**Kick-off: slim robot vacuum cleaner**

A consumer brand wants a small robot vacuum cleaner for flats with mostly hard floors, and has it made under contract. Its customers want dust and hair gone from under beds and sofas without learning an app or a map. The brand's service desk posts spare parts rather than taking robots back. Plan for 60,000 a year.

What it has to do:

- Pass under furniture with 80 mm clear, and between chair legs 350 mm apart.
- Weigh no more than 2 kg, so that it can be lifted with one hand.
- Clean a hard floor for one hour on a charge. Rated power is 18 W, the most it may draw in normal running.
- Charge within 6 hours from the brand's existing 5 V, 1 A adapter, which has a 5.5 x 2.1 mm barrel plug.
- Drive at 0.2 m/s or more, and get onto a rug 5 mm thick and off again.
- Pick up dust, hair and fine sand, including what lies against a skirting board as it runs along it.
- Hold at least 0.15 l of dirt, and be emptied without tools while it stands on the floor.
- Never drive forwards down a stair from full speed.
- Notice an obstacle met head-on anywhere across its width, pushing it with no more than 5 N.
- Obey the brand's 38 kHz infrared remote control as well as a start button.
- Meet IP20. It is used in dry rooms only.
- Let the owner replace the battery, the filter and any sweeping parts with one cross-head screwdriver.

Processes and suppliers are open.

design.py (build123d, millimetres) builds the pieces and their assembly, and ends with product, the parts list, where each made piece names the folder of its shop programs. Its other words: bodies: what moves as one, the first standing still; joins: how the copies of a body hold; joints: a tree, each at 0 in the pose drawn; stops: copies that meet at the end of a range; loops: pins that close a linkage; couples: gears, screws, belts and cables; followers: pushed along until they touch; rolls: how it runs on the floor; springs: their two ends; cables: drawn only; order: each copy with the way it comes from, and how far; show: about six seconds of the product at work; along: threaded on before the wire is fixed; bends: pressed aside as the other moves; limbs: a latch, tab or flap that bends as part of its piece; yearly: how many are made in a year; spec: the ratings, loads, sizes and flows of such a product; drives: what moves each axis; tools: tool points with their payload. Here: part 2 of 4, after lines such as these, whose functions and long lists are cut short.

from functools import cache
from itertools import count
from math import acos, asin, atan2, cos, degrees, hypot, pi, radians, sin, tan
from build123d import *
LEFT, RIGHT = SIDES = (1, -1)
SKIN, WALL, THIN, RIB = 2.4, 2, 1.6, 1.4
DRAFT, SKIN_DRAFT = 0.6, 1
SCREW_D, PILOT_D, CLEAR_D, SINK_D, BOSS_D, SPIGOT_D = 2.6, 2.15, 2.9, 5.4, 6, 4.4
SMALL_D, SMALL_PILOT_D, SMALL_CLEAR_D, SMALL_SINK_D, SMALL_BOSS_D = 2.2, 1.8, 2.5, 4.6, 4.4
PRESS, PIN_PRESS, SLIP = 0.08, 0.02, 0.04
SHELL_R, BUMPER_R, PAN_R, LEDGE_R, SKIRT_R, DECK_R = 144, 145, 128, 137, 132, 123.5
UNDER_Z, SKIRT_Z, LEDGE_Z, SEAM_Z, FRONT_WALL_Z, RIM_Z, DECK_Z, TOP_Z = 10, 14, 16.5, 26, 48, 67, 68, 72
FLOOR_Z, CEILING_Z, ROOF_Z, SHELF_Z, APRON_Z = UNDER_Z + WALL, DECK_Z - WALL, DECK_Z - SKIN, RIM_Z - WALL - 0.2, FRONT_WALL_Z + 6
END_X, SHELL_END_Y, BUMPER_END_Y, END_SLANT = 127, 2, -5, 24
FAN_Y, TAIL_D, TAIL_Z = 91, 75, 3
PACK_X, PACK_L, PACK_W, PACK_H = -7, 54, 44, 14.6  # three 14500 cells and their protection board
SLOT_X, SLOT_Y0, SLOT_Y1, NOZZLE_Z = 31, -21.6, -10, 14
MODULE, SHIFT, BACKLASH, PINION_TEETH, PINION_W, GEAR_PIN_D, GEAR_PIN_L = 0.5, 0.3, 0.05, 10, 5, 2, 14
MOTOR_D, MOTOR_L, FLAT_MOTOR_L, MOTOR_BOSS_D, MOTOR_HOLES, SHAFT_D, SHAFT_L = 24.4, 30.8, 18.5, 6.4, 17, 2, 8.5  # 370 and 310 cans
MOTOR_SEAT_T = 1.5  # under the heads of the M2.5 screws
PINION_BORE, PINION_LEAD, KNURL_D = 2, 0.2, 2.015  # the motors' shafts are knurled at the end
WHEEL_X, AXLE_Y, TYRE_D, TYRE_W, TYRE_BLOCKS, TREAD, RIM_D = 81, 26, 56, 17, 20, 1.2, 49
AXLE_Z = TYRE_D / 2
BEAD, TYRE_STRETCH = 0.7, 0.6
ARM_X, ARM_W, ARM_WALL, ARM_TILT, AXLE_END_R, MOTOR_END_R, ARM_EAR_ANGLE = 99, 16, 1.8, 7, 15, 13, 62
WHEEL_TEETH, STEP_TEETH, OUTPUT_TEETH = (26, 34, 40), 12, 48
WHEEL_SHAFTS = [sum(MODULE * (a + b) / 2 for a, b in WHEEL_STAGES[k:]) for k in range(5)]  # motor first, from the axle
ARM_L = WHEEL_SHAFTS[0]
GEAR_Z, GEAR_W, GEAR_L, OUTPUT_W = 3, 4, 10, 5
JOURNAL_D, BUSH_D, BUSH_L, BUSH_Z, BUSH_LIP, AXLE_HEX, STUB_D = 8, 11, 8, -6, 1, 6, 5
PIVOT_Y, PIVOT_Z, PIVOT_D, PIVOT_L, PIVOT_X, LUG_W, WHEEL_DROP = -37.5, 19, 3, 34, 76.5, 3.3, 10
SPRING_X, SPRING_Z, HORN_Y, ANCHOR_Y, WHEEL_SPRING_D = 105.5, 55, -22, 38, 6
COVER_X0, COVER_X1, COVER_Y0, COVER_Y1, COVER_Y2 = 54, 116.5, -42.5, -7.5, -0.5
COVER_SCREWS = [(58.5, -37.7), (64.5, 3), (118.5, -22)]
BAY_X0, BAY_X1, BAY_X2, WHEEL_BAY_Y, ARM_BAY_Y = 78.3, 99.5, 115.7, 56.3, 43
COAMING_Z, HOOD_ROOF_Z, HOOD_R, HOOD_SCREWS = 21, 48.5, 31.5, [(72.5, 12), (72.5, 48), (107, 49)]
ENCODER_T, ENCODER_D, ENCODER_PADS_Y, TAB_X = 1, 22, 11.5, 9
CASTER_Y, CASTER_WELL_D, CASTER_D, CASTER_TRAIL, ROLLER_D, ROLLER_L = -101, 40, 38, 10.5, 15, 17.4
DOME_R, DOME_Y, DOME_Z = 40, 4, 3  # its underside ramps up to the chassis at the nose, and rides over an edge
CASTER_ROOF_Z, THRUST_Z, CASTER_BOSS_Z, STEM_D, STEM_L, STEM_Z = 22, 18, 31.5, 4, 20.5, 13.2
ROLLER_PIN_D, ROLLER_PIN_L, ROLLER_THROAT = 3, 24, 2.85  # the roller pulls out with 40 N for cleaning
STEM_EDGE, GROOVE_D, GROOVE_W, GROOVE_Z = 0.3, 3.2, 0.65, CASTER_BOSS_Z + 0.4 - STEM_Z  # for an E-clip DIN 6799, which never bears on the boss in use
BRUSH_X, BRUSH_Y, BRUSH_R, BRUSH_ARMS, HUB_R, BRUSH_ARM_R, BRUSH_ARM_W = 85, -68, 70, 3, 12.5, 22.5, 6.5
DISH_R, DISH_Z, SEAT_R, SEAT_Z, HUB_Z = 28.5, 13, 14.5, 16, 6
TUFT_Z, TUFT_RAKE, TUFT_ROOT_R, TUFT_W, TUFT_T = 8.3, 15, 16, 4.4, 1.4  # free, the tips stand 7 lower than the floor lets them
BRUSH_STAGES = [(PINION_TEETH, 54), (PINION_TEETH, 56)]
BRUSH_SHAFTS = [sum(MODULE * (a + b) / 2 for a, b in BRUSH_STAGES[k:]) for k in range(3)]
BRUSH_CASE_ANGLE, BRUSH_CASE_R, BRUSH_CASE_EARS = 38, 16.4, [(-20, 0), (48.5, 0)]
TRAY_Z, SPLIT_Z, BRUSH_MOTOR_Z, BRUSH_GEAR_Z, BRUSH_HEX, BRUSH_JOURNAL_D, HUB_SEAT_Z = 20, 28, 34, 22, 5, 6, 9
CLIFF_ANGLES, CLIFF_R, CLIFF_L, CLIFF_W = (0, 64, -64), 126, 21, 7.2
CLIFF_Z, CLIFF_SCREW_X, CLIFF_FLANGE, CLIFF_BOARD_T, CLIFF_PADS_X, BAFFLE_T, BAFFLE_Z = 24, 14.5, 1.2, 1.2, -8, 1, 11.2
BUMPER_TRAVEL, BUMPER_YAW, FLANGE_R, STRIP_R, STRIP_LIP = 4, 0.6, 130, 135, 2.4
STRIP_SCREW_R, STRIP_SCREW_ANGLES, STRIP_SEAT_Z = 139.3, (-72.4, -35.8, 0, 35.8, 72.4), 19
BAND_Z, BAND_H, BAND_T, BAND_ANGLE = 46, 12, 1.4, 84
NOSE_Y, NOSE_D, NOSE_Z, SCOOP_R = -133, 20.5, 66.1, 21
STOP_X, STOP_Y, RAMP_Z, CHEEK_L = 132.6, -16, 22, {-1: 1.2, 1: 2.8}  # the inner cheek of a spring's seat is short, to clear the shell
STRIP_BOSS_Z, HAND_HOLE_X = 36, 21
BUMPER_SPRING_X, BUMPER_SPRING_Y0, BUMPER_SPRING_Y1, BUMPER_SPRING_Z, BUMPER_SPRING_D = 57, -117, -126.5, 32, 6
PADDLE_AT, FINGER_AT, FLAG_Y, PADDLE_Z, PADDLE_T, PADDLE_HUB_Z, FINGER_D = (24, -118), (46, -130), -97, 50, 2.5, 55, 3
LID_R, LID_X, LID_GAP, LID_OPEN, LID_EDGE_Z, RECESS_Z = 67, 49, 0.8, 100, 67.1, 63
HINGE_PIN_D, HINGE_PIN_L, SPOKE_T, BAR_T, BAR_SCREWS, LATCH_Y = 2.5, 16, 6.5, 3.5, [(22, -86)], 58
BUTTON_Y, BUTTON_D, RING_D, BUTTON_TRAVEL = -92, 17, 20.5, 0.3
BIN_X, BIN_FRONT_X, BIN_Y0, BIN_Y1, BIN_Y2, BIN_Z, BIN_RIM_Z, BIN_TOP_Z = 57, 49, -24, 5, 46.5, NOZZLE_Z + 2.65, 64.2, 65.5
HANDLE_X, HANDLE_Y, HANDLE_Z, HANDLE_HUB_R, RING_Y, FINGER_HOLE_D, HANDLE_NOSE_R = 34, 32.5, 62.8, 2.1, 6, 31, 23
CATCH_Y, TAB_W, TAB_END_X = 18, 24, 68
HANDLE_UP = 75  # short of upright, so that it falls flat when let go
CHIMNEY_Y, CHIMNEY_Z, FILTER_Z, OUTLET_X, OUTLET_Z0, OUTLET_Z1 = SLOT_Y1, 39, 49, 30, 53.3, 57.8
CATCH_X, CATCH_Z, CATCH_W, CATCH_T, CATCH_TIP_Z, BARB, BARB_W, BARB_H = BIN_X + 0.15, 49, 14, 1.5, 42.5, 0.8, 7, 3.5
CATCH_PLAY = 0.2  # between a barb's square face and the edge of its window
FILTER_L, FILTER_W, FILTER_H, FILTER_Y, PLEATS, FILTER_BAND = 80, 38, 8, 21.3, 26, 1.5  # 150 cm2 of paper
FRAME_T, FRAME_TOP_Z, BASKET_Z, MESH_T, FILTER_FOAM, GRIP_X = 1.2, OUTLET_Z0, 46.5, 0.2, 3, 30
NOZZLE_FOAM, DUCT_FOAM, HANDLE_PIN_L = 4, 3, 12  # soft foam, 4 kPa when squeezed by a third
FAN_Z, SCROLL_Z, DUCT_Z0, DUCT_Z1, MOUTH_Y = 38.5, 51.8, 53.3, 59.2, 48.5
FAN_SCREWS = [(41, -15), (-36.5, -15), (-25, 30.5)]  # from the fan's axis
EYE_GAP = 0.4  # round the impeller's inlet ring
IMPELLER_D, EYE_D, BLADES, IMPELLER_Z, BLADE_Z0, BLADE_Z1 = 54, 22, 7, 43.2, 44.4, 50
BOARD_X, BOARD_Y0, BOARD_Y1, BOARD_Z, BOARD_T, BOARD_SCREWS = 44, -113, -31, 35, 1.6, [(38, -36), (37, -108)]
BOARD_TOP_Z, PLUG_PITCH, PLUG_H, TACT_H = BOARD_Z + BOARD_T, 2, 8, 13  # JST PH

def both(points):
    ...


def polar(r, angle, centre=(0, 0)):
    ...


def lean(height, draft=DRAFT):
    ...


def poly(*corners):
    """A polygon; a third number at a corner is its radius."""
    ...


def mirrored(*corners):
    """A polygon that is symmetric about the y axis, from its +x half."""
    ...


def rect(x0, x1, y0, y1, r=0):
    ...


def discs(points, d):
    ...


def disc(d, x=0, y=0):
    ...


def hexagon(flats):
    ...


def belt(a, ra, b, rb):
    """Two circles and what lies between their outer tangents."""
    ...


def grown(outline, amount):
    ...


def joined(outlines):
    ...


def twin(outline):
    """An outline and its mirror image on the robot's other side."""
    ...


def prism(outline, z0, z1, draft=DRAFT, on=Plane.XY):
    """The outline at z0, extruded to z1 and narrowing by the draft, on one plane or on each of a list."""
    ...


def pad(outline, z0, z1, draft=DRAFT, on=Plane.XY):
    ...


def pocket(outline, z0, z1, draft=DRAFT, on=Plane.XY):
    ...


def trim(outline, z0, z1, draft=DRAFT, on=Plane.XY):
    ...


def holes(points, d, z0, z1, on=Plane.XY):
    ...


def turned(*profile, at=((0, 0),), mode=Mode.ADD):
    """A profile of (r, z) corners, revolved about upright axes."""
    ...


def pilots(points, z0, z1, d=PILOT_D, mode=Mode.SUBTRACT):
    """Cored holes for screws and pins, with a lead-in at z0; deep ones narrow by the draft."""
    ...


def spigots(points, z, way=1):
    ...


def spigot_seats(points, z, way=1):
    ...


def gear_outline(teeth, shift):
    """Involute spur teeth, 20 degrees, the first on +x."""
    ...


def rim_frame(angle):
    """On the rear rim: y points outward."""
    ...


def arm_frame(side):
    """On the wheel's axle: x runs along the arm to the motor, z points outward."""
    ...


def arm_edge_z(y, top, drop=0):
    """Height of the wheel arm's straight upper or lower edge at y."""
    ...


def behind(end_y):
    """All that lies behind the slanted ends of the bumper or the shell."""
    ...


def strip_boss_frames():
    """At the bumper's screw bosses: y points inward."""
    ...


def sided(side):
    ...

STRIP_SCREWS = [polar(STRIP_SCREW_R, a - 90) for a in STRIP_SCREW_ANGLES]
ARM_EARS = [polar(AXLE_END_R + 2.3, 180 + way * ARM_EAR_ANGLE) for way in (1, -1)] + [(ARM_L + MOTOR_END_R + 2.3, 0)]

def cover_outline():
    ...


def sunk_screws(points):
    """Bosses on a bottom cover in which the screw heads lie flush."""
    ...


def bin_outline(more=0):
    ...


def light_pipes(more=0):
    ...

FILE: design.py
@cache
def make_button():
    with BuildPart() as button:
        r, flange_z, foot_z = BUTTON_D / 2, CEILING_Z - 1.8, BOARD_TOP_Z + TACT_H  # it stands on the switch, 0.6 clear of the ring above
        turned((0, DECK_Z), (r - 0.05, DECK_Z, 0.5), (r, flange_z), (r + 1.2, flange_z), (r + 1.2, flange_z - 1.2), (r - 1.3, flange_z - 1.2), (r - 1.4, DECK_Z - THIN), (2.05, DECK_Z - THIN),
               (1.87, foot_z + 0.3), (1.6, foot_z), (0, foot_z))
        pocket(Pos(0, -BUTTON_Y) * light_pipes(0.25), flange_z - 1.2, flange_z, 0)  # the ring's legs pass here, and keep it from turning
    return button.part


# Bumper

def bumper_r(z, inward=0):
    return BUMPER_R - inward - lean(z - SEAM_Z, SKIN_DRAFT)


@cache
def make_bumper():
    flange_z = RIM_Z - WALL
    with BuildPart() as bumper:
        turned((FLANGE_R, RIM_Z, 0.8), (bumper_r(RIM_Z), RIM_Z, 1.6), (BUMPER_R, SEAM_Z), (BUMPER_R - SKIN, SEAM_Z), (bumper_r(flange_z, SKIN), flange_z, 0.5), (FLANGE_R, flange_z))
        pocket(behind(BUMPER_END_Y), TOP_Z, SEAM_Z - 1)
        turned((0, NOSE_Z), (NOSE_D / 2 + 1, NOSE_Z), (SCOOP_R, RIM_Z), (SCOOP_R, TOP_Z), (0, TOP_Z), at=[(0, NOSE_Y)], mode=Mode.SUBTRACT)
        pad(disc(NOSE_D, 0, NOSE_Y) & disc(2 * FLANGE_R + 4), flange_z, NOSE_Z, 0)
        pad(disc(NOSE_D - 2.8, 0, NOSE_Y), NOSE_Z, NOSE_Z + 1, 3)  # seat of the cap and the receiver
        pocket(rect(-4.6, 4.6, NOSE_Y + 1, NOSE_Y + 6.2, 0.5), flange_z, NOSE_Z + 1, 0)  # the receiver's plug passes here

        # short cored screw bosses on thin ribs, stop ribs, spring seats and the paddles' fingers
        pad(discs(STRIP_SCREWS, SMALL_BOSS_D + 0.2), STRIP_BOSS_Z, STRIP_SEAT_Z + WALL)
        pad(rect(-RIB / 2, RIB / 2, -BUMPER_R + 1.4, -STRIP_SCREW_R), STRIP_BOSS_Z, SEAM_Z, on=strip_boss_frames())
        pilots(STRIP_SCREWS, STRIP_SEAT_Z + WALL, STRIP_BOSS_Z - 1.2, SMALL_PILOT_D)
        face_y = STOP_Y - lean(flange_z - LEDGE_Z - WALL)
        pad(twin(rect(STOP_X - 0.3, BUMPER_R - 2.2, face_y, face_y + WALL)), flange_z, SEAM_Z + 1)
        rib = lambda x, y: rect(x - 0.9, x + 0.9, -((BUMPER_R - 1.3) ** 2 - x ** 2) ** 0.5, y)
        pad(twin(joined(rib(BUMPER_SPRING_X + way * (BUMPER_SPRING_D / 2 + 0.9), BUMPER_SPRING_Y1 + length) for way, length in CHEEK_L.items())), flange_z, SEAM_Z + 2)
        pad(twin(rib(BUMPER_SPRING_X, BUMPER_SPRING_Y1 + 2)), flange_z, BUMPER_SPRING_Z + BUMPER_SPRING_D / 2 + 0.2)
        with BuildPart():  # the seat ends in a ramp, which pushes the spring back as the bumper is lowered
            seat_y, foot_z, back_y = BUMPER_SPRING_Y1 + lean(flange_z - BUMPER_SPRING_Z - BUMPER_SPRING_D / 2), BUMPER_SPRING_Z - BUMPER_SPRING_D / 2, BUMPER_SPRING_Y1 - 3.9
            pad(twin(rect(BUMPER_SPRING_X - 0.95, BUMPER_SPRING_X + 0.95, back_y - 1.2, seat_y)), flange_z, RAMP_Z)
            ramp = poly((back_y - 1, flange_z), (back_y - 1, SEAM_Z), (back_y, SEAM_Z), (back_y + 0.1, RAMP_Z), (back_y + 0.9, RAMP_Z), (BUMPER_SPRING_Y1, foot_z), (seat_y + 1, foot_z), (seat_y + 1, flange_z))
            trim(ramp, -BUMPER_R, BUMPER_R, 0, on=Plane.YZ)
        turned((0, flange_z), (FINGER_D / 2 + 0.15, flange_z), (FINGER_D / 2, PADDLE_Z - 1), (FINGER_D / 2 - 1, PADDLE_Z - 3), (0, PADDLE_Z - 3), at=both([FINGER_AT]))
    return bumper.part


@cache
def make_bumper_strip():
    with BuildPart() as strip:
        turned((STRIP_R - STRIP_LIP, SKIRT_Z + 1.1), (STRIP_R, SKIRT_Z), (BUMPER_R - 0.4, SKIRT_Z, 5), (BUMPER_R - 0.1, SEAM_Z), (BUMPER_R - 2, SEAM_Z), (BUMPER_R - 2.3, SKIRT_Z + 2.2, 2.8),
               (STRIP_R - STRIP_LIP, SKIRT_Z + 2.2))
        pocket(behind(BUMPER_END_Y), SKIRT_Z - 1, SEAM_Z + 1)
        for angle in CLIFF_ANGLES:  # the edge stands back from the cliff windows
            pocket(mirrored((20, -STRIP_R + 5), (12.5, -STRIP_R - 1.6, 2)), SKIRT_Z, SKIRT_Z + 2.2, 0, on=rim_frame(angle))
        pad(discs(STRIP_SCREWS, 7) & disc(2 * BUMPER_R - 9), SKIRT_Z + 1, SKIRT_Z, 0)
        pad(discs(STRIP_SCREWS, 7), SKIRT_Z + 1, STRIP_SEAT_Z + WALL + 1)
        pad(rect(-2.8, 2.8, -BUMPER_R + 1.9, -STRIP_SCREW_R), SKIRT_Z + 2, STRIP_SEAT_Z + WALL, on=strip_boss_frames())
        pocket(discs(STRIP_SCREWS, SMALL_SINK_D + 0.1), SKIRT_Z, STRIP_SEAT_Z)
        holes(STRIP_SCREWS, SMALL_CLEAR_D, STRIP_SEAT_Z, STRIP_SEAT_Z + WALL)
        holes(STRIP_SCREWS, SMALL_BOSS_D + 0.2, STRIP_SEAT_Z + WALL, STRIP_SEAT_Z + WALL + 1)
    return strip.part


@cache
def make_buffer_band():
    z0, z1 = BAND_Z - BAND_H / 2, BAND_Z + BAND_H / 2
    with BuildPart() as band:
        turned((bumper_r(z0), z0), (bumper_r(z0, -BAND_T), z0 + 0.3, 1), (bumper_r(z1, -BAND_T), z1 - 0.3, 1), (bumper_r(z1), z1))
        trim(rect(polar(-BUMPER_R, 90 - BAND_ANGLE)[1], -160, z0 - 0.05, z1 + 0.05, BAND_H / 2 - 0.5), -160, 160, 0, on=Plane.YZ)
    return band.part


@cache
def make_nose_cap():
    with BuildPart() as cap:
        r, h = NOSE_D / 2, TOP_Z - NOSE_Z
        turned((0, h), (r - 0.1, h, 0.7), (r, 0), (r - 1.3, 0), (r - 1.4, h - 1.3), (0, h - 1.3))
    return cap.part


FINGER_WAY = (FINGER_AT[0] - PADDLE_AT[0], FINGER_AT[1] - PADDLE_AT[1])


@cache
def make_paddle(side):
    reach, turn, flag_y = hypot(*FINGER_WAY), degrees(atan2(FINGER_WAY[1], FINGER_WAY[0])), FLAG_Y - PADDLE_AT[1]
    fork = poly((0, -2), (reach - 9, -2), (reach - 6, -3.1), (reach + 1.6, -3.1, 1), (reach + 1.6, 3.1, 1), (reach - 6, 3.1), (reach - 9, 2), (0, 2))
    slot = belt((reach - 3.4, 0), FINGER_D / 2 + 0.15, (reach + 6, 0), FINGER_D / 2 + 0.15)
    with BuildPart() as paddle:
        pad(Rot(Z=turn) * (fork - slot) + rect(-1.6, 1.6, 0, flag_y + 1) + disc(8.6), PADDLE_T, 0, 0)
        pad(disc(8.6), PADDLE_T, PADDLE_HUB_Z - PADDLE_Z, 2)
        pad(rect(-1.6, 1.6, flag_y - 0.7, flag_y + 0.7), 0, -7)  # the flag that shades the light barrier
        pocket(disc(2 * SCREW_D + 0.2), PADDLE_HUB_Z - PADDLE_Z, 0)
        sided(side)
    return paddle.part


# Wheel modules; arm, lid and gears lie in arm_frame

def arm_outline(inward=0):
    return belt((0, 0), AXLE_END_R - inward, (ARM_L, 0), MOTOR_END_R - inward)


def arm_ears(d):
    return joined(belt(ear, d / 2, (ARM_L if ear[0] > 0 else 0, 0), d / 2) for ear in ARM_EARS)


def on_arm(y, z):
    point = arm_frame(LEFT).to_local_coords(Vector(ARM_X, y, z))
    return point.X, point.Y


GEAR_PINS = [(x, 0) for x in WHEEL_SHAFTS[1:4]]
MOTOR_SCREWS = [(0, way * MOTOR_HOLES / 2) for way in SIDES]


@cache
def make_wheel_arm(side):
    split, motor, pivot, horn = ARM_W / 2, (ARM_L, 0), on_arm(PIVOT_Y, PIVOT_Z), on_arm(HORN_Y, SPRING_Z)
    heel = PIVOT_X + LUG_W + 0.2 - ARM_X
    with BuildPart() as arm:
        pad(arm_outline() + arm_ears(5), split, 0, SKIN_DRAFT)
        pad(belt(horn, 3.5, motor, 8), split, split - 3, 0)  # spring horn
        pad(belt(pivot, 4.6, motor, 11), split, 0)  # boxed pivot lug
        pocket(belt(pivot, 2.2, motor, 8.6) - disc(2 * MOTOR_END_R + 0.4, *motor) - disc(9, *pivot), 0, split - 2.6)
        pad(disc(8.8, *pivot), 0, heel)
        pad(disc(BUSH_D + 3.6), 0, BUSH_Z - BUSH_LIP, SKIN_DRAFT)
        pocket(arm_outline(ARM_WALL), split, ARM_WALL, SKIN_DRAFT)
        pad(discs(GEAR_PINS, 4.6), ARM_WALL, GEAR_Z - 0.2, 0)
        pilots(GEAR_PINS, GEAR_Z - 0.2, 0.9, GEAR_PIN_D + SLIP)
        seat = (BUSH_D - PRESS) / 2
        turned((0, BUSH_Z), (seat, BUSH_Z), (seat, BUSH_Z + 2.2), (seat + 0.06, ARM_WALL - 0.4), (seat + 0.4, ARM_WALL), (0, ARM_WALL), mode=Mode.SUBTRACT)
        holes([(0, 0)], JOURNAL_D + 0.8, BUSH_Z - BUSH_LIP, BUSH_Z)  # the bush lies between this lip and the axle's collar
        holes([motor], MOTOR_BOSS_D + 0.1, 0, ARM_WALL)
        for d, z in ((2.7, 0), (5.2, MOTOR_SEAT_T)):
            holes([(ARM_L + x, y) for x, y in MOTOR_SCREWS], d, z, ARM_WALL)
        for end in (split, heel):
            pilots([pivot], end, (split + heel) / 2, PIVOT_D + 0.1 + lean(split - heel))
        holes([horn], 2.6, 0, split)
        pad(discs(ARM_EARS, 3.7), split, split + 0.8, 0)
        pilots(ARM_EARS, split + 0.8, 0, SMALL_PILOT_D)
        if side == RIGHT:
            mirror(about=Plane.XZ, mode=Mode.REPLACE)
    return arm.part


@cache
def make_arm_lid():
    split, inner = ARM_W / 2, ARM_W - ARM_WALL
    with BuildPart() as lid:
        pad(arm_outline() + arm_ears(6.8), split, ARM_W, SKIN_DRAFT)
        pocket(arm_outline(ARM_WALL), split, inner, SKIN_DRAFT)
        pad(discs(GEAR_PINS, 4.6) + disc(STUB_D + 3), inner, GEAR_Z + GEAR_L + 0.2, 0)
        pilots(GEAR_PINS, GEAR_Z + GEAR_L + 0.2, ARM_W - 0.9, GEAR_PIN_D + SLIP)
        pilots([(0, 0)], GEAR_Z + GEAR_L + 0.2, ARM_W - 0.9, STUB_D + 0.1)
        pocket(discs(ARM_EARS, SMALL_SINK_D), ARM_W, split + 2.3)
        holes(ARM_EARS, SMALL_CLEAR_D, split, ARM_W)
        holes(ARM_EARS, 3.9, split, split + 0.8)
    return lid.part


def core_out(teeth, hub_r, z0, z1):
    """Thins a gear's web from one face, where there is room."""
    rim_r = MODULE * teeth / 2 - 2.3
    if rim_r - hub_r > 1.2:
        turned((hub_r, z0), (rim_r, z0), (rim_r - 0.1, z1), (hub_r + 0.1, z1), mode=Mode.SUBTRACT)


@cache
def make_step_gear(teeth):
    with BuildPart() as gear:
        pad(gear_outline(teeth, -SHIFT), 0, GEAR_W, 0)
        pad(gear_outline(STEP_TEETH, SHIFT), GEAR_W, GEAR_L, 0)
        core_out(teeth, 2.6, 0, GEAR_W / 2)
        holes([(0, 0)], GEAR_PIN_D + 0.15, 0, GEAR_L)
    return gear.part


WHEEL_SEAT_Z, WHEEL_HUB_Z = 4.5, ARM_X + BUSH_Z - BUSH_LIP - 0.5 - WHEEL_X  # from the wheel's inner face


@cache
def make_wheel_gear():
    top, tip, shoulder, collar = GEAR_Z + GEAR_L, WHEEL_X + WHEEL_SEAT_Z - ARM_X, BUSH_Z - BUSH_LIP - 0.3, BUSH_Z + BUSH_L + 0.15
    with BuildPart() as gear:
        pad(gear_outline(OUTPUT_TEETH, -SHIFT), top - OUTPUT_W, top, 0)
        core_out(OUTPUT_TEETH, 4.2, top, top - 2.6)
        turned((0, shoulder), (JOURNAL_D / 2 - 0.5, shoulder), (JOURNAL_D / 2 - 0.14, shoulder + 0.4), (JOURNAL_D / 2 - 0.05, collar), (JOURNAL_D / 2 + 0.38, collar),
               (JOURNAL_D / 2 + 0.45, top - OUTPUT_W), (0, top - OUTPUT_W))
        pad(hexagon(AXLE_HEX), shoulder, tip)
        turned((0, top), (STUB_D / 2 - 0.05, top), (STUB_D / 2 - 0.05, top + 1.5), (STUB_D / 2 - 0.35, top + 1.8), (0, top + 1.8))
        pocket(disc(2.8), top + 1.8, 0)
        pilots([(0, 0)], tip, -2)
    return gear.part


@cache
def make_pinion():
    with BuildPart() as pinion:
        pad(gear_outline(PINION_TEETH, SHIFT), 0, PINION_W, 0)
        r = PINION_BORE / 2
        turned((0, 0), (r, 0), (r, PINION_W - PINION_LEAD), (r + PINION_LEAD, PINION_W), (0, PINION_W), mode=Mode.SUBTRACT)
    return pinion.part


def rim(r):
    """The rim's profile between its edges, with the bead that keeps the tyre on."""
    middle = TYRE_W / 2
    return (r, middle - 1.8), (r + BEAD - 0.05, middle - 1), (r + BEAD, middle), (r + BEAD - 0.05, middle + 1), (r, middle + 1.8)


@cache
def make_wheel():
    r = RIM_D / 2
    with BuildPart() as wheel:
        turned((0, 0), (r - 0.1, 0, 0.8), *rim(r), (r - 0.1, TYRE_W), (r - 1.7, TYRE_W), (r - 1.9, WALL), (5.6, WALL), (5.4, WHEEL_HUB_Z), (0, WHEEL_HUB_Z))
        pad(joined(Rot(Z=30 + 60 * k) * rect(5, r - 1, -RIB / 2, RIB / 2) for k in range(6)), WALL, 8)
        pocket(hexagon(AXLE_HEX + 0.1), WHEEL_HUB_Z, WHEEL_SEAT_Z)
        holes([(0, 0)], SINK_D, 0, 2.5)
        holes([(0, 0)], CLEAR_D, 0, WHEEL_SEAT_Z)
    return wheel.part


@cache
def make_tyre():
    r, step = TYRE_D / 2, 360 / TYRE_BLOCKS
    with BuildPart() as tyre:
        bore = RIM_D / 2 - TYRE_STRETCH
        turned((bore + 0.1, 0), (r, 0, 0.5), (r, TYRE_W, 0.5), (bore + 0.1, TYRE_W), *reversed(rim(bore)))
        groove = poly((r - TREAD, -1.8), (r + 1, -2.3), (r + 1, 2.3), (r - TREAD, 1.8))
        for row, z in enumerate((0, TYRE_W)):
            pocket(joined(Rot(Z=step * (k + row / 2)) * groove for k in range(TYRE_BLOCKS)), z, TYRE_W / 2, 0)
    return tyre.part


@cache
def make_wheel_cover(side):
    with BuildPart() as cover:
        pad(cover_outline(), FLOOR_Z, UNDER_Z, 2)
        pocket(poly((COVER_X1 - 22, COVER_Y0 - 4), (COVER_X1 + 4, COVER_Y0 - 4), (COVER_X1 + 4, COVER_Y0 + 18.5)), UNDER_Z, UNDER_Z + 0.7, 60)  # the outer corner steps up
        pocket(poly((COVER_Y0, UNDER_Z), (COVER_Y0, UNDER_Z + 1), (COVER_Y0 + 3.5, UNDER_Z)), BRUSH_X - 12, COVER_X1, 0, on=Plane.YZ)  # the front edge is bevelled along the brush's dish
        sunk_screws(COVER_SCREWS)
        with BuildPart():  # the pivot's lugs
            pad(joined(rect(x, x + LUG_W, PIVOT_Y - 5, PIVOT_Y + 5) for x in (PIVOT_X, PIVOT_X + PIVOT_L - LUG_W)), FLOOR_Z, PIVOT_Z + 5)
            trim(belt((PIVOT_Y, PIVOT_Z), 3.4, (PIVOT_Y, FLOOR_Z - 3), 4.4), 0, 150, 0, on=Plane.YZ)
        holes([(PIVOT_Y, PIVOT_Z)], PIVOT_D - PIN_PRESS, PIVOT_X, PIVOT_X + PIVOT_L, on=Plane.YZ)
        stop_y = COVER_Y1 - 1  # the arm's lower stop
        pad(rect(ARM_X + 3, ARM_X + ARM_W - 3, stop_y - WALL, stop_y), FLOOR_Z, arm_edge_z(stop_y, False, WHEEL_DROP), 0)
        sided(side)
    return cover.part


def hood_arch(r):
    foot = lean(AXLE_Z - COAMING_Z + 2, 2)
    return belt((AXLE_Y, AXLE_Z), r, (AXLE_Y, COAMING_Z - 2), r + foot)


@cache
def make_wheel_hood(side):
    wall, front = 1.7, AXLE_Y - HOOD_R
    with BuildPart() as room:
        pad(hood_arch(HOOD_R - wall), 0, 150, 0, on=Plane.YZ)
        trim(rect(BAY_X0 - 0.1, BAY_X1 + 0.3, -50, 100), COAMING_Z - 1, TOP_Z)
    with BuildPart() as hood:
        pad(hood_arch(HOOD_R), 0, 150, 0, on=Plane.YZ)
        trim(rect(BAY_X0 - wall - 0.1, BAY_X1 + wall + 0.3, -50, 100), COAMING_Z, TOP_Z)
        pad(rect(BAY_X1 - 1, BAY_X2 + wall + 0.2, front + 0.5, ARM_BAY_Y + wall + 0.2, 1.5), COAMING_Z, HOOD_ROOF_Z)
        pad(joined(belt((x, y), 3.5, (BAY_X0, y) if x < BAY_X0 else (x - 3, ARM_BAY_Y), 3.5) for x, y in HOOD_SCREWS), COAMING_Z, COAMING_Z + 2.4, 0)
        add(room.part, mode=Mode.SUBTRACT)
        pocket(rect(BAY_X1 - 1.2, BAY_X2 + 0.2, front - 5, ARM_BAY_Y + 0.2), COAMING_Z, HOOD_ROOF_Z - wall)
        pad(rect(ARM_X + 3, BAY_X2 + 0.5, AXLE_Y, AXLE_Y + WALL), HOOD_ROOF_Z - wall, arm_edge_z(AXLE_Y, True))  # the arm's upper stop
        top = RECESS_Z - 0.9
        pad(rect(SPRING_X - 1.5, SPRING_X + 1.5, ANCHOR_Y - 1.6, ANCHOR_Y + 1.9), HOOD_ROOF_Z, top, 1.5)  # the spring's post
        holes(HOOD_SCREWS, CLEAR_D, COAMING_Z, COAMING_Z + 2.4)
        spigot_seats(HOOD_SCREWS, COAMING_Z)
        sided(side)
    return hood.part


@cache
def make_encoder_board():
    with BuildPart() as board:
        pad(disc(ENCODER_D) + rect(-7.5, 7.5, 0, ENCODER_PADS_Y + 2, 2.5), 0, ENCODER_T, 0)
        holes([(0, 0)], 6.5, 0, ENCODER_T)
        holes(both([(TAB_X, 0)]), 1.8, 0, ENCODER_T)
    return board.part


# Caster

def caster_dome(wall=0):
    r, top = CASTER_D / 2 - wall, ROLLER_D + 1 + THIN
    with BuildPart() as dome:
        turned((0, 0), (r - lean(top, SKIN_DRAFT), 0), (r, top), (0, top))
        with Locations((0, DOME_Y, DOME_Z + DOME_R)):
            Sphere(DOME_R - wall, rotation=(0, 90, 0), mode=Mode.INTERSECT)
        fillet([edge for edge in dome.faces().filter_by(GeomType.CONE)[0].edges() if edge.geom_type == GeomType.BSPLINE], 2.6 - wall)
    return dome.part


@cache
def make_caster_body():
    r, axle_z, roof, half, hub_r = CASTER_D / 2, ROLLER_D / 2, ROLLER_D + 1, ROLLER_L / 2 + 0.4, STEM_D / 2 + 1.8
    bay = lambda more: rect(-half - more, half + more, -r, r + 5) & disc(CASTER_D + 2 * more, 0, r - 2.5)
    cheeks = twin(belt((half + 1, CASTER_TRAIL - 1), 4.2, (half + 0.9, CASTER_TRAIL), 4.2)) & disc(CASTER_D - 2.6)
    with BuildPart() as hollow:
        add(caster_dome(THIN))
        pocket(bay(THIN + 0.2), 0, roof + THIN)
        pocket(cheeks, 0, axle_z + 3.2)
    with BuildPart() as body:
        add(caster_dome())
        add(hollow.part, mode=Mode.SUBTRACT)
        pad(cheeks & disc(CASTER_D - 5.4), axle_z, 4)
        pocket(bay(0), 0, roof)
        # the stem's hub, with a narrow ring that carries the weight
        turned((0, STEM_Z - 1.2), (hub_r - 0.1, STEM_Z - 1.2), (hub_r, roof), (hub_r, roof + THIN), (STEM_D / 2 + 1, roof + THIN), (STEM_D / 2 + 0.9, THRUST_Z), (0, THRUST_Z))
        throat = (ROLLER_THROAT / 2, axle_z), (ROLLER_THROAT / 2, axle_z - 1.6), (ROLLER_PIN_D / 2 + 0.3, 3)
        catch = disc(ROLLER_PIN_D, CASTER_TRAIL, axle_z) + poly(*[(CASTER_TRAIL + way * w, z) for way in SIDES for w, z in throat[::way]])
        pocket(catch, -ROLLER_PIN_L / 2 - 0.2, ROLLER_PIN_L / 2 + 0.2, 0, on=Plane.YZ)
        pilots([(0, 0)], THRUST_Z, STEM_Z, STEM_D - PRESS)
    return body.part


@cache
def make_caster_roller():
    r, half, bore = ROLLER_D / 2, ROLLER_L / 2, ROLLER_PIN_D / 2 + 0.08
    with BuildPart() as roller:
        with BuildSketch(Plane.XZ):
            with BuildLine():
                crown = ThreePointArc((r - 1.4, -half), (r, 0), (r - 1.4, half))
                Polyline(crown @ 1, (bore + lean(half), half), (bore, 0), (bore + lean(half), -half), crown @ 0)
            make_face()
        revolve(axis=Axis.Z)
        for way in SIDES:
            turned((bore + 1.3, way * half), (r - 2.7, way * half), (r - 2.9, way * 2), (bore + 1.5, way * 2), mode=Mode.SUBTRACT)
    return roller.part


@cache
def make_caster_stem():  # its lower end is knurled on the lathe
    r, edge = STEM_D / 2, STEM_EDGE
    with BuildPart() as stem:
        turned((0, 0), (r - edge, 0), (r, edge), (r, GROOVE_Z), (GROOVE_D / 2, GROOVE_Z), (GROOVE_D / 2, GROOVE_Z + GROOVE_W), (r, GROOVE_Z + GROOVE_W), (r, STEM_L - edge), (r - edge, STEM_L), (0, STEM_L))
    return stem.part

# Side brushes; case and gears lie in brush_frame

BRUSH_MOTOR, BRUSH_PIN = (BRUSH_SHAFTS[0], 0), (BRUSH_SHAFTS[1], 0)
BRUSH_WHEEL_Z = BRUSH_GEAR_Z + GEAR_W + 0.7


def brush_case_outline(inward=0):
    return belt((0, 0), BRUSH_CASE_R - inward, BRUSH_PIN, BRUSH_CASE_R - inward) + belt(BRUSH_PIN, BRUSH_CASE_R - inward, BRUSH_MOTOR, MOTOR_D / 2 + 0.6 - inward)


def brush_case_ears():
    return belt(BRUSH_CASE_EARS[0], 3.4, BRUSH_CASE_EARS[1], 3.4)


@cache
def make_brush_case():
    with BuildPart() as case:
        pad(brush_case_outline(), SPLIT_Z, TRAY_Z, SKIN_DRAFT)
        pad(brush_case_ears(), SPLIT_Z, SPLIT_Z - WALL, 0)
        pocket(brush_case_outline(1.5), SPLIT_Z, TRAY_Z + 1.5, SKIN_DRAFT)
        pad(disc(BRUSH_JOURNAL_D + 3) + disc(4.4, *BRUSH_PIN), TRAY_Z + 1.5, BRUSH_GEAR_Z, 0)
        pad(disc(BRUSH_JOURNAL_D + 3.1), TRAY_Z, SEAT_Z)
        pad(disc(4.4, *BRUSH_PIN), TRAY_Z, TRAY_Z - 2.1, 0)
        pilots([(0, 0)], BRUSH_GEAR_Z, SEAT_Z, BRUSH_JOURNAL_D + 0.15)
        pilots([BRUSH_PIN], BRUSH_GEAR_Z, TRAY_Z - 1.1, GEAR_PIN_D + SLIP)
        spigots(BRUSH_CASE_EARS, SPLIT_Z)
        holes(BRUSH_CASE_EARS, 2.7, SPLIT_Z - WALL, SPLIT_Z + 1)
    return case.part


@cache
def make_brush_case_lid():
    inner, thrust = BRUSH_MOTOR_Z - ARM_WALL, BRUSH_WHEEL_Z + 3.3
    with BuildPart() as lid:
        pad(brush_case_outline(), SPLIT_Z, BRUSH_MOTOR_Z, SKIN_DRAFT)
        pad(brush_case_ears(), SPLIT_Z, SPLIT_Z + 2.2, 0)
        pocket(brush_case_outline(1.5), SPLIT_Z, inner, SKIN_DRAFT)
        pad(disc(7) + disc(4.6, *BRUSH_PIN), inner, thrust, 0)
        pilots([(0, 0)], thrust, BRUSH_MOTOR_Z - 0.9, 4.1)
        pilots([BRUSH_PIN], thrust, BRUSH_MOTOR_Z - 0.9, GEAR_PIN_D + SLIP)
        holes([BRUSH_MOTOR], MOTOR_BOSS_D + 0.1, inner, BRUSH_MOTOR_Z)
        holes([(BRUSH_MOTOR[0] + x, y) for x, y in MOTOR_SCREWS], 2.2, inner, BRUSH_MOTOR_Z)
        holes(BRUSH_CASE_EARS, CLEAR_D, SPLIT_Z, SPLIT_Z + 2.2)
        spigot_seats(BRUSH_CASE_EARS, SPLIT_Z)
    return lid.part


@cache
def make_brush_step_gear():
    teeth, top = BRUSH_STAGES[0][1], BRUSH_WHEEL_Z + 3
    with BuildPart() as gear:
        pad(gear_outline(PINION_TEETH, SHIFT), BRUSH_GEAR_Z, BRUSH_WHEEL_Z, 0)
        pad(gear_outline(teeth, -SHIFT), BRUSH_WHEEL_Z, top, 0)
        core_out(teeth, 2.6, top, top - 1.4)
        holes([(0, 0)], GEAR_PIN_D + 0.15, BRUSH_GEAR_Z, top)
    return gear.part


@cache
def make_brush_gear():
    teeth, top, r = BRUSH_STAGES[1][1], BRUSH_GEAR_Z + GEAR_W, BRUSH_JOURNAL_D / 2
    with BuildPart() as gear:
        pad(gear_outline(teeth, -SHIFT), BRUSH_GEAR_Z, top, 0)
        core_out(teeth, 3.2, top, top - 2.2)
        turned((0, SEAT_Z - 0.3), (r - 0.1, SEAT_Z - 0.3), (r - 0.02, BRUSH_GEAR_Z), (0, BRUSH_GEAR_Z))
        turned((0, top), (2, top), (1.92, BRUSH_MOTOR_Z - 1.6), (1.6, BRUSH_MOTOR_Z - 1.2), (0, BRUSH_MOTOR_Z - 1.2))
        pad(hexagon(BRUSH_HEX), SEAT_Z - 0.3, HUB_SEAT_Z + 1.5)
        pilots([(0, 0)], HUB_SEAT_Z + 1.5, top)
    return gear.part


def tuft_frame(k=0):
    """On the hub's rim: x runs outward and down along an arm."""
    return Plane(Rot(Z=360 * k / BRUSH_ARMS) * Pos(HUB_R, 0, TUFT_Z) * Rot(Y=TUFT_RAKE))


def tuft_z(r):
    return TUFT_Z - lean(r - HUB_R, TUFT_RAKE)


def tuft_roots(reach, frames):
    return prism(rect(TUFT_ROOT_R - HUB_R, reach - HUB_R, -TUFT_W / 2, TUFT_W / 2), -TUFT_T / 2, TUFT_T / 2, 0, frames)


@cache
def make_brush_hub(pockets=True):
    frames, top, floor = [tuft_frame(k) for k in range(BRUSH_ARMS)], SEAT_Z - 0.3, HUB_Z + WALL
    with BuildPart() as hub:
        for way in SIDES:
            pad(rect(-2, BRUSH_ARM_R, -BRUSH_ARM_W / 2, BRUSH_ARM_W / 2), 0, way * THIN, 2, frames)
        end_z = tuft_z(BRUSH_ARM_R)
        turned((HUB_R - 1.2, 0), (BRUSH_ARM_R - 0.2, 0), (BRUSH_ARM_R, end_z), (BRUSH_ARM_R - 0.4, SEAT_Z), (HUB_R - 1.2, SEAT_Z), mode=Mode.INTERSECT)
        turned((4.4, HUB_Z), (HUB_R - 3.5, HUB_Z, 6), (HUB_R - 0.1, TUFT_Z - 0.9, 0.7), (HUB_R, TUFT_Z), (HUB_R - 0.1, DISH_Z + 1), (HUB_R - 1.5, DISH_Z + 1), (HUB_R - 1.7, floor + 1.2), (HUB_R - 4, floor),
               (6, floor), (5.9, HUB_SEAT_Z + 1.5), (4.6, HUB_SEAT_Z + 1.5), (4.5, top), (0, top), (0, HUB_SEAT_Z), (4.3, HUB_SEAT_Z))
        if pockets:
            add(tuft_roots(BRUSH_ARM_R + 2, frames), mode=Mode.SUBTRACT)
        pocket(hexagon(BRUSH_HEX + 0.1), top, HUB_SEAT_Z + 1.5)
        holes([(0, 0)], CLEAR_D, HUB_SEAT_Z, SEAT_Z)
    return hub.part


# Cliff sensors, in cliff_frame

def cliff_flange():
    return rect(-CLIFF_L / 2 - 1, CLIFF_SCREW_X + 3, -4.5, 4.5, 2)


@cache
def make_cliff_window():
    top = CLIFF_Z + CLIFF_FLANGE
    with BuildPart() as window:
        pad(cliff_flange(), top, CLIFF_Z, 0)
        pad(rect(-CLIFF_L / 2, CLIFF_L / 2, -CLIFF_W / 2, CLIFF_W / 2, 1), CLIFF_Z, FLOOR_Z)
        x, y = CLIFF_L / 2 - 1.1, CLIFF_W / 2 - 1.1
        guides = twin(rect(BAFFLE_T / 2 + 0.2, BAFFLE_T / 2 + 1.2, -y, y)) - rect(-x, x, 0.8 - y, y - 0.8)  # for the baffle
        pocket(rect(-x, x, -y, y, 0.5) - guides, top, FLOOR_Z + 1.2)
        # a bar parts the two panes; the baffle reaches down into it, past their faces
        pad(rect(-1.8, 1.8, 0.15 - CLIFF_W / 2, CLIFF_W / 2 - 0.15), FLOOR_Z, BAFFLE_Z - 1.1)
        pocket(rect(-BAFFLE_T / 2 - 0.07, BAFFLE_T / 2 + 0.07, 0.15 - y, y - 0.15), FLOOR_Z + 1.2, BAFFLE_Z, 0)
        pocket(rect(CLIFF_PADS_X - 1.3, CLIFF_PADS_X + 1.3, -3, 3, 0.5), top, top - 0.6)  # room for the lead's solder
        holes([(CLIFF_SCREW_X, 0)], SMALL_CLEAR_D, CLIFF_Z, top)
    return window.part


@cache
def make_cliff_baffle():  # keeps the lamp's light from the detector
    with BuildPart() as baffle:
        pad(rect(BAFFLE_Z, CLIFF_Z + CLIFF_FLANGE - 0.2, 1.35 - CLIFF_W / 2, CLIFF_W / 2 - 1.35, 0.5), 0, BAFFLE_T, 0)
    return baffle.part


@cache
def make_cliff_board():
    with BuildPart() as board:
        pad(cliff_flange(), 0, CLIFF_BOARD_T, 0)
        holes([(CLIFF_SCREW_X, 0)], 2.4, 0, CLIFF_BOARD_T)
    return board.part


# Dust bin

def tub_outline(z, inward=0):
    return bin_outline(-inward - lean(RECESS_Z - z, SKIN_DRAFT))


HANDLE_TOP_Z, HANDLE_BED_Z = BIN_TOP_Z - 0.2, HANDLE_Z - HANDLE_HUB_R - 0.05
HEEL = (HANDLE_Z - HANDLE_BED_Z + (HANDLE_TOP_Z - HANDLE_Z) * cos(radians(HANDLE_UP))) / sin(radians(HANDLE_UP))  # behind the hinge; it stops the raised handle on its bed


def handle_outline(more=0):
    rear, knee = HANDLE_Y + HEEL + 0.1, -35
    with BuildSketch() as sketch:
        with BuildLine():
            nose = ThreePointArc(*[polar(HANDLE_NOSE_R, a, (0, RING_Y)) for a in (-180 - knee, -90, knee)])
            TangentArc(nose @ 1, (HANDLE_X, HANDLE_Y - 5), tangent=nose % 1)
            TangentArc(nose @ 0, (-HANDLE_X, HANDLE_Y - 5), tangent=-(nose % 0))
            Polyline((HANDLE_X, HANDLE_Y - 5), (HANDLE_X, rear), (-HANDLE_X, rear), (-HANDLE_X, HANDLE_Y - 5))
        make_face()
        if more:
            offset(amount=more, kind=Kind.INTERSECTION)
    return sketch.sketch


def outlet_window():
    return rect(-OUTLET_X, OUTLET_X, OUTLET_Z0, OUTLET_Z1, 1)


CATCH_FACE = (CATCH_X, RECESS_Z + 0.1), (CATCH_X + 0.15, CATCH_Z - 3), (CATCH_X + 2, CATCH_TIP_Z)  # toward the tub: root, knee and flared tip


def catch_window():
    return rect(CATCH_Y - BARB_W / 2 - 0.3, CATCH_Y + BARB_W / 2 + 0.3, CATCH_Z - CATCH_PLAY, CATCH_Z + BARB_H + 0.3)


def catch_tabs(more=0):
    return twin(poly(*[corner for way in SIDES for corner in ((CATCH_X - more, CATCH_Y + way * (TAB_W / 2 + more)), (TAB_END_X + more, CATCH_Y + way * (TAB_W / 2 + more), 2))[::way]]))


def chimney_mouth():
    return rect(-SLOT_X + 1, SLOT_X - 1, FLAP_HINGE_Y, CHIMNEY_Y - 0.8, 1)


@cache
def make_bin_tub():
    with BuildPart() as tub:
        pad(bin_outline(3) - catch_tabs(CATCH_X - BIN_X), BIN_RIM_Z, RECESS_Z, 0)
        pad(bin_outline(), RECESS_Z, BIN_Z, SKIN_DRAFT)
        pocket(tub_outline(BIN_RIM_Z, THIN), BIN_RIM_Z, FILTER_Z, SKIN_DRAFT)
        pocket(tub_outline(FILTER_Z, THIN + 0.7), FILTER_Z, BIN_Z + THIN, SKIN_DRAFT)
        pad(rect(-SLOT_X - THIN, SLOT_X + THIN, BIN_Y0 + 1.5, CHIMNEY_Y + THIN, 1), BIN_Z + THIN, CHIMNEY_Z)
        pocket(rect(-SLOT_X, SLOT_X, SLOT_Y0, CHIMNEY_Y, 1), BIN_Z, CHIMNEY_Z - THIN)
        pocket(chimney_mouth(), CHIMNEY_Z - THIN, CHIMNEY_Z, 0)
        rear = BIN_Y2 - lean(RECESS_Z - BIN_Z, SKIN_DRAFT)
        pocket(poly((rear - 0.8, BIN_Z), (rear + 0.4, BIN_Z), (rear + 0.4, BIN_Z + 3)), -BIN_X, BIN_X, 0, on=Plane.YZ)  # leads it past the duct's gasket
        pocket(outlet_window(), -BIN_Y2 + 3, -BIN_Y2 - 1, 0, on=Plane.XZ)
        barb = poly((BIN_X - 0.6, CATCH_Z), (CATCH_X + BARB + 0.1, CATCH_Z), (CATCH_X + BARB + 0.1, CATCH_Z + 0.6), (BIN_X - 0.6, CATCH_Z + BARB_H + 0.8))  # square below
        pad(twin(barb), -CATCH_Y - BARB_W / 2, -CATCH_Y + BARB_W / 2, 0, on=Plane.XZ)
    return tub.part


@cache
def make_bin_cover():
    floor, swing = HANDLE_BED_Z, hypot(HEEL, HANDLE_TOP_Z - HANDLE_Z) + 0.2
    recess = lambda more: handle_outline(0.4 + more) + rect(-HANDLE_X - 0.4 - more, HANDLE_X + 0.4 + more, HANDLE_Y, HANDLE_Y + swing + more)
    with BuildPart() as cover:
        pad(bin_outline(3), BIN_RIM_Z, BIN_TOP_Z - 0.6, 0)
        pad(bin_outline(3), BIN_TOP_Z - 0.6, BIN_TOP_Z, 35)
        pad(recess(THIN), BIN_RIM_Z, floor - 1.4)
        pad(twin(rect(HANDLE_X, HANDLE_X + 3.6, HANDLE_Y - 2.7, HANDLE_Y + 2.7)), BIN_RIM_Z, floor - 0.4)
        pad(disc(FINGER_HOLE_D, 0, RING_Y), floor - 1.4, floor - 4.9, 35)
        pocket(recess(0), BIN_TOP_Z, floor)
        pocket(disc(FINGER_HOLE_D - 1.6, 0, RING_Y), floor, floor - 3.5, 35)
        holes([(HANDLE_Y, HANDLE_Z)], GEAR_PIN_D + 0.2, -HANDLE_X - 3.6, HANDLE_X + 3.6, on=Plane.YZ)
        pad(catch_tabs(), BIN_RIM_Z + 0.2, RECESS_Z + 0.1, 0)
        # ribs that enter the tub, and legs that hold the filter frame down
        pad(rect(-40, 40, BIN_Y0 + THIN + 0.15, BIN_Y0 + 3) + rect(-48, 48, BIN_Y2 - 3, BIN_Y2 - THIN - 0.15), BIN_RIM_Z, BIN_RIM_Z - 2.5, 0)
        pad(discs(both([(BIN_X - 9, BIN_Y2 - 8)]), 3), BIN_RIM_Z, FRAME_TOP_Z)
        # two catches hang outside the tub; 7 N on a flared tip lifts one off its barb
        catch = poly(*CATCH_FACE, *[(x + thick, z) for (x, z), thick in zip(CATCH_FACE[::-1], (CATCH_T - 0.3, CATCH_T - 0.25, CATCH_T))])
        pad(twin(catch), -CATCH_Y - CATCH_W / 2, -CATCH_Y + CATCH_W / 2, 0, on=Plane.XZ)
        pocket(catch_window(), -TAB_END_X, TAB_END_X, 0, on=Plane.YZ)
    return cover.part


@cache
def make_bin_handle():
    z0, z1 = HANDLE_Z - HANDLE_HUB_R, HANDLE_TOP_Z
    with BuildPart() as handle:
        pad(handle_outline(), z0, z1)
        trim(poly((-40, z0), (HANDLE_Y + lean(HANDLE_HUB_R, HANDLE_UP / 2), z0, HANDLE_HUB_R), (HANDLE_Y + HEEL, z1), (-40, z1)), -40, 40, 0, on=Plane.YZ)
        turned((0, z0), (FINGER_HOLE_D / 2 - 1.5, z0), (FINGER_HOLE_D / 2 - 1.3, z1 - 1.6), (FINGER_HOLE_D / 2 + 0.5, z1), (0, z1), at=[(0, RING_Y)], mode=Mode.SUBTRACT)
        hollow = (handle_outline(-SKIN) & rect(-40, 40, -40, HANDLE_Y - 3)) - disc(FINGER_HOLE_D + 2.4, 0, RING_Y)
        pocket(hollow, z0, z1 - WALL, 0)
        for side in SIDES:
            holes([(HANDLE_Y, HANDLE_Z)], GEAR_PIN_D - PIN_PRESS, side * HANDLE_X, side * (HANDLE_X - 8), on=Plane.YZ)
    return handle.part


def frame_outline(inward=0):
    """The filter frame's wall, which leaves the seal 70% of its width inside the tub."""
    d = THIN + lean(RECESS_Z - FILTER_Z, SKIN_DRAFT) + 0.68 * FILTER_FOAM + inward
    return mirrored((BIN_FRONT_X - d, BIN_Y0 + d, 1), (BIN_FRONT_X - d, BIN_Y1 + d, 7.3), (BIN_X - d, BIN_Y1 + d, 0.5), (BIN_X - d, BIN_Y2 - d, 1))


def filter_outline(more=0):
    return rect(-FILTER_L / 2 - more, FILTER_L / 2 + more, FILTER_Y - FILTER_W / 2 - more, FILTER_Y + FILTER_W / 2 + more, max(more, 0))


@cache
def make_filter_frame():
    basket, pitch = 2 * FILTER_BAND / 3, FILTER_L / 3
    with BuildPart() as frame:
        pad(tub_outline(FILTER_Z, THIN + 0.15), FILTER_Z, FILTER_Z + FRAME_T, 0)
        pad(frame_outline(), FILTER_Z + FRAME_T, FRAME_TOP_Z)
        pocket(frame_outline(FRAME_T), FILTER_Z, FRAME_TOP_Z - FRAME_T)
        # a basket for the filter, with three windows over the mesh
        pad(filter_outline(basket + FRAME_T + 0.05), FRAME_TOP_Z - FRAME_T, BASKET_Z)
        pocket(filter_outline(basket + 0.05), FRAME_TOP_Z, BASKET_Z + FRAME_T)
        windows = joined(rect(x - pitch / 2 + 1, x + pitch / 2 - 1, FILTER_Y - FILTER_W / 2 + 1, FILTER_Y + FILTER_W / 2 - 1, 2) for x in (-pitch, 0, pitch))
        pocket(windows, BASKET_Z, BASKET_Z + FRAME_T, 0)
        # two grips to pull it out by, on which the cover bears
        pad(twin(rect(GRIP_X - 0.8, GRIP_X + 0.8, BIN_Y0 + 8, -2)), FRAME_TOP_Z, BIN_RIM_Z)
    return frame.part


@cache
def make_filter_seal():
    with BuildPart() as seal:
        pad(grown(frame_outline(), FILTER_FOAM) - frame_outline(), 0, FILTER_FOAM, 0)
    return seal.part


@cache
def make_filter_mesh():  # keeps hair and fluff off the pleats
    with BuildPart() as mesh:
        pad(filter_outline(2), 0, MESH_T, 0)
    return mesh.part


FLAP_Y0, FLAP_HINGE_Y, FLAP_Y1, FLAP_T, FLAP_OPEN = SLOT_Y0 + 0.6, SLOT_Y0 + 4.5, CHIMNEY_Y + 1, 0.3, 60  # 150 Pa bend it open


@cache
def make_inlet_flap():
    with BuildPart() as flap:
        pad(rect(-SLOT_X - 1, SLOT_X + 1, FLAP_Y0, FLAP_Y1, 1), 0, FLAP_T, 0)
    return flap.part


@cache
def make_gasket(width, height, foam):  # its web is as wide as the foam is thick
    with BuildPart() as gasket:
        pad(rect(-width / 2 - foam, width / 2 + foam, -height / 2 - foam, height / 2 + foam, foam) - rect(-width / 2, width / 2, -height / 2, height / 2, 1), 0, foam, 0)
    return gasket.part


# Fan, about its own axis

def scroll(more=0, outlet_y=40):
    """A spiral of three arcs from the tongue to the outlet at the rear."""
    r, step, centres = IMPELLER_D / 2 + 4.5 + more, 2.5, [(-1, -1), (1.5, -1), (1.5, 1.5)]
    tongue = degrees(acos((13.3 - more) / r))
    with BuildSketch() as sketch:
        with BuildLine():
            arcs = [CenterArc(c, r + k * step, a, b - a) for k, (c, a, b) in enumerate(zip(centres, (tongue, 180, 270), (180, 270, 360)))]
            Polyline(arcs[2] @ 1, ((arcs[2] @ 1).X, outlet_y), ((arcs[0] @ 0).X, outlet_y), arcs[0] @ 0)
        make_face()
    return sketch.sketch


def fan_ears(d):
    return joined(belt((x, y), d / 2, (0.7 * x, 0.7 * y), d / 2) for x, y in FAN_SCREWS)


def duct(more=0):
    front = MOUTH_Y - FAN_Y - 3 * (more == 0)
    return mirrored((OUTLET_X + more, front), (OUTLET_X + more, -24, 12 + more), (13 + more, 14 + more, 10 + more))


def latch_island(more=0):
    return rect(-4.6 - more, 4.6 + more, LATCH_Y - FAN_Y - 3.6 - more, LATCH_Y - FAN_Y + 3.6 + more, 0.6 + more)


@cache
def make_fan_base():
    top = FAN_Z + WALL
    with BuildPart() as base:
        pad(scroll(1.5) + fan_ears(7.6), top, FAN_Z, 0)
        pad((scroll(-0.2) - scroll(-1.4, 45)) & rect(-50, 50, -50, 15), top, top + 1, 0)  # centres the scroll
        holes([(0, 0)], MOTOR_BOSS_D + 0.1, FAN_Z, top)
        holes(MOTOR_SCREWS, 2.7, FAN_Z, top)
        holes(MOTOR_SCREWS, 5.2, FAN_Z + MOTOR_SEAT_T, top)
        holes(FAN_SCREWS, CLEAR_D, FAN_Z, top)
        spigot_seats(FAN_SCREWS, FAN_Z)
    return base.part


@cache
def make_fan_scroll():
    foot, mouth = FAN_Z + WALL, MOUTH_Y - FAN_Y
    with BuildPart() as case:
        pad(scroll(1.7) + fan_ears(7.8), DUCT_Z0, foot)
        pad(duct(THIN), DUCT_Z0, SCROLL_Z, 0)
        pad(duct(THIN), DUCT_Z0, DUCT_Z1)
        pad(rect(-OUTLET_X - DUCT_FOAM, OUTLET_X + DUCT_FOAM, mouth, mouth + THIN), DUCT_Z0, DUCT_Z0 - DUCT_FOAM, 0)
        pad(rect(-OUTLET_X - DUCT_FOAM, OUTLET_X + DUCT_FOAM, mouth, mouth + THIN), DUCT_Z0, DUCT_Z1)
        pocket(duct(), DUCT_Z1, DUCT_Z0)
        pad(latch_island(1.3), DUCT_Z0, DUCT_Z1)
        pocket(latch_island(), DUCT_Z1, DUCT_Z0)
        pocket(scroll(0, 45), foot, SCROLL_Z)
        holes([(0, 0)], EYE_D + 2.2 + 2 * EYE_GAP, SCROLL_Z, DUCT_Z0)
        pocket(discs(FAN_SCREWS, SINK_D), DUCT_Z0, foot + WALL)
        holes(FAN_SCREWS, CLEAR_D, foot, foot + WALL)
    return case.part


@cache
def make_fan_cover():
    with BuildPart() as cover:
        pad(duct(THIN), DUCT_Z1, DUCT_Z1 + 1.5, 0)
        pad((duct(-0.2) - duct(-1.3)) & rect(-40, 40, -36, 30), DUCT_Z1, DUCT_Z1 - 1, 0)  # centres it for welding
        pad(rect(-OUTLET_X + 0.2, OUTLET_X - 0.2, MOUTH_Y - FAN_Y, MOUTH_Y - FAN_Y + 1.4), DUCT_Z1, OUTLET_Z1, 0)
        pocket(latch_island(), DUCT_Z1, DUCT_Z1 + 1.5, 0)
    return cover.part


BLADE_LINE = [polar(EYE_D / 2 + 0.6, 0), polar(19, -32), polar(IMPELLER_D / 2 - 0.7, -56)]
BLADE_STUDS = [polar(19, -32 + 360 * k / BLADES) for k in range(BLADES)]


@cache
def make_impeller():
    with BuildSketch() as blade:
        with BuildLine():
            line = ThreePointArc(*BLADE_LINE)
        SlotArc(line, 1.25)
    with BuildPart() as impeller:
        turned((0, FAN_Z + 2.7), (2.8, FAN_Z + 2.7), (2.9, IMPELLER_Z), (IMPELLER_D / 2, IMPELLER_Z), (IMPELLER_D / 2, BLADE_Z0), (4.5, BLADE_Z0), (2.6, BLADE_Z0 + 1.5), (2.4, FAN_Z + SHAFT_L), (0, FAN_Z + SHAFT_L))
        pad(joined(Rot(Z=360 * k / BLADES) * blade.sketch for k in range(BLADES)), BLADE_Z0, BLADE_Z1, 1.2)
        pad(discs(BLADE_STUDS, 2), BLADE_Z0, BLADE_Z1 + 1, 1)
        pilots([(0, 0)], FAN_Z + 2.7, FAN_Z + SHAFT_L, KNURL_D - PIN_PRESS)
    return impeller.part


@cache
def make_impeller_cover():
    r = EYE_D / 2
    with BuildPart() as cover:
        turned((r, BLADE_Z1), (IMPELLER_D / 2, BLADE_Z1), (IMPELLER_D / 2, BLADE_Z1 + 1), (r + 1.1, BLADE_Z1 + 1), (r + 1.05, DUCT_Z0 - 0.5), (r + 0.05, DUCT_Z0 - 0.5))
        holes(BLADE_STUDS, 1.9, BLADE_Z1, BLADE_Z1 + 1)
    return cover.part


@cache
def make_main_board():
    with BuildPart() as board:
        pad(rect(-BOARD_X, BOARD_X, BOARD_Y0, BOARD_Y1, 3), 0, BOARD_T, 0)
        holes(both(BOARD_SCREWS), 2.8, 0, BOARD_T)
    return board.part


@cache
def make_spring(outer, wire, length):  # the room that coils and hooks take
    with BuildPart() as spring:
        turned((outer / 2 - wire, 0), (outer / 2, 0), (outer / 2, length), (outer / 2 - wire, length))
    return spring.part


# Bought parts

@cache
def make_screw(d, length, tapping=True):
    head_r, head_h = (0.95 * d, 0.83 * d) if tapping else (d, 0.82 * d)
    tip_r, tip_l = (0.1 * d, 0.8 * d) if tapping else (0.38 * d, 0.12 * d)
    with BuildPart() as screw:
        turned((0, -length), (tip_r, -length), (d / 2, tip_l - length), (d / 2, 0), (head_r, 0), (head_r, 0.55 * head_h), (0.64 * d, head_h), (0, head_h))
        pocket(rect(-0.5 * d, 0.5 * d, -0.11 * d, 0.11 * d) + rect(-0.11 * d, 0.11 * d, -0.5 * d, 0.5 * d), head_h, 0.4 * head_h, 0)
    return screw.part


@cache
def make_pin(d, length):
    with BuildPart() as pin:
        turned((0, 0), (0.4 * d, 0), (d / 2, 0.1 * d), (d / 2, length - 0.1 * d), (0.4 * d, length), (0, length))
    return pin.part


@cache
def make_ring(bore, outer, length):
    with BuildPart() as ring:
        turned((bore / 2, 0), (outer / 2 - 0.3, 0), (outer / 2, 0.3), (outer / 2, length - 0.3), (outer / 2 - 0.3, length), (bore / 2, length))
    return ring.part


@cache
def make_washer(bore, outer, thickness):
    with BuildPart() as washer:
        pad(disc(outer) - disc(bore), 0, thickness, 0)
    return washer.part


@cache
def make_e_clip():
    with BuildPart() as clip:
        pad(disc(7) - disc(GROOVE_D) - poly((0, -1.3), (4, -1.6), (4, 1.6), (0, 1.3)), 0, 0.6, 0)
    return clip.part


@cache
def make_motor_can(length, screw_d):
    r, bore = MOTOR_D / 2, SHAFT_D / 2 + 0.02
    with BuildPart() as can:
        turned((bore, 1.5), (MOTOR_BOSS_D / 2, 1.5, 0.3), (MOTOR_BOSS_D / 2, 0), (r, 0, 0.8), (r, -length, 0.4), (3, -length), (3, -length - 1.6), (bore, -length - 1.6),
               (bore, 3 - length), (r - 3, 3 - length), (r - 3, -4), (bore, -4))
        holes(MOTOR_SCREWS, screw_d, 0, -3.2)
        pad(twin(rect(TAB_X - 0.2, TAB_X + 0.2, -0.8, 0.8)), -length, -length - 2.2, 0)  # terminals
    return can.part


@cache
def make_motor_rotor(length, tail=1.6):
    r, core = SHAFT_D / 2, MOTOR_D / 2 - 3.5
    with BuildPart() as rotor:
        turned((0, SHAFT_L), (r - 0.2, SHAFT_L), (KNURL_D / 2, SHAFT_L - 0.2), (KNURL_D / 2, 2.2), (r, 2.2), (r, -4.1), (core, -4.1), (core, 3.1 - length), (r, 3.1 - length), (r, -length - tail), (0, -length - tail))
    return rotor.part


@cache
def make_bristle_tuft():
    """Straight as bought; drawn as the floor bends it."""
    strands, spread, strand_r, frame = 7, 6.5, 0.28, tuft_frame()
    with BuildPart() as tuft:
        add(tuft_roots(BRUSH_ARM_R + 1, frame))
        for layer in SIDES:
            for k in range(strands):
                across = 2 * k / (strands - 1) - 1
                start = frame.from_local_coords((BRUSH_ARM_R + 0.8 - HUB_R, across * (TUFT_W / 2 - 0.35), layer * TUFT_T / 4))
                end = Vector(BRUSH_R - 0.5 - abs(across), across * spread + layer * 0.5, strand_r)
                knee = start + frame.x_dir * (end.X - start.X) / 3 + Vector(0, (end.Y - start.Y) / 3, 0)
                add(Solid.sweep(Face(Wire.make_circle(strand_r, Plane(start, z_dir=knee - start))), Edge.make_bezier(start, knee, end)))
    return tuft.part


@cache
def make_battery():
    with BuildPart() as pack:
        pad(rect(-PACK_W / 2, PACK_W / 2, 0, PACK_H, 7), -PACK_L / 2, PACK_L / 2, 0, on=Plane.YZ)
    return pack.part


@cache
def make_filter():
    """Pleated paper in a card frame, with a pull tab at each end."""
    card, paper = 0.8, 0.6
    half = FILTER_L / 2 - card / 2
    folds = [(half * (k / PLEATS - 1), (FILTER_H - 2 * paper) * (k % 2)) for k in range(2 * PLEATS + 1)]
    with BuildPart() as element:
        pad(filter_outline() - filter_outline(-card), 0, FILTER_H, 0)
        pad(poly(*folds, *[(x, z + 2 * paper) for x, z in reversed(folds)]), (card - FILTER_W) / 2 - FILTER_Y, (FILTER_W - card) / 2 - FILTER_Y, 0, on=Plane.XZ)
        pad(twin(rect(FILTER_L / 2 - card, FILTER_L / 2, FILTER_Y - 7, FILTER_Y + 5)), FILTER_H, 2 * FILTER_H, 0)
    return element.part


@cache
def make_filter_band():
    with BuildPart() as band:
        pad(filter_outline(FILTER_BAND) - filter_outline(), 0, FILTER_H - 3, 0)
    return band.part


SWITCH_TAB_Y, JACK_TAB_Y = -15, -16
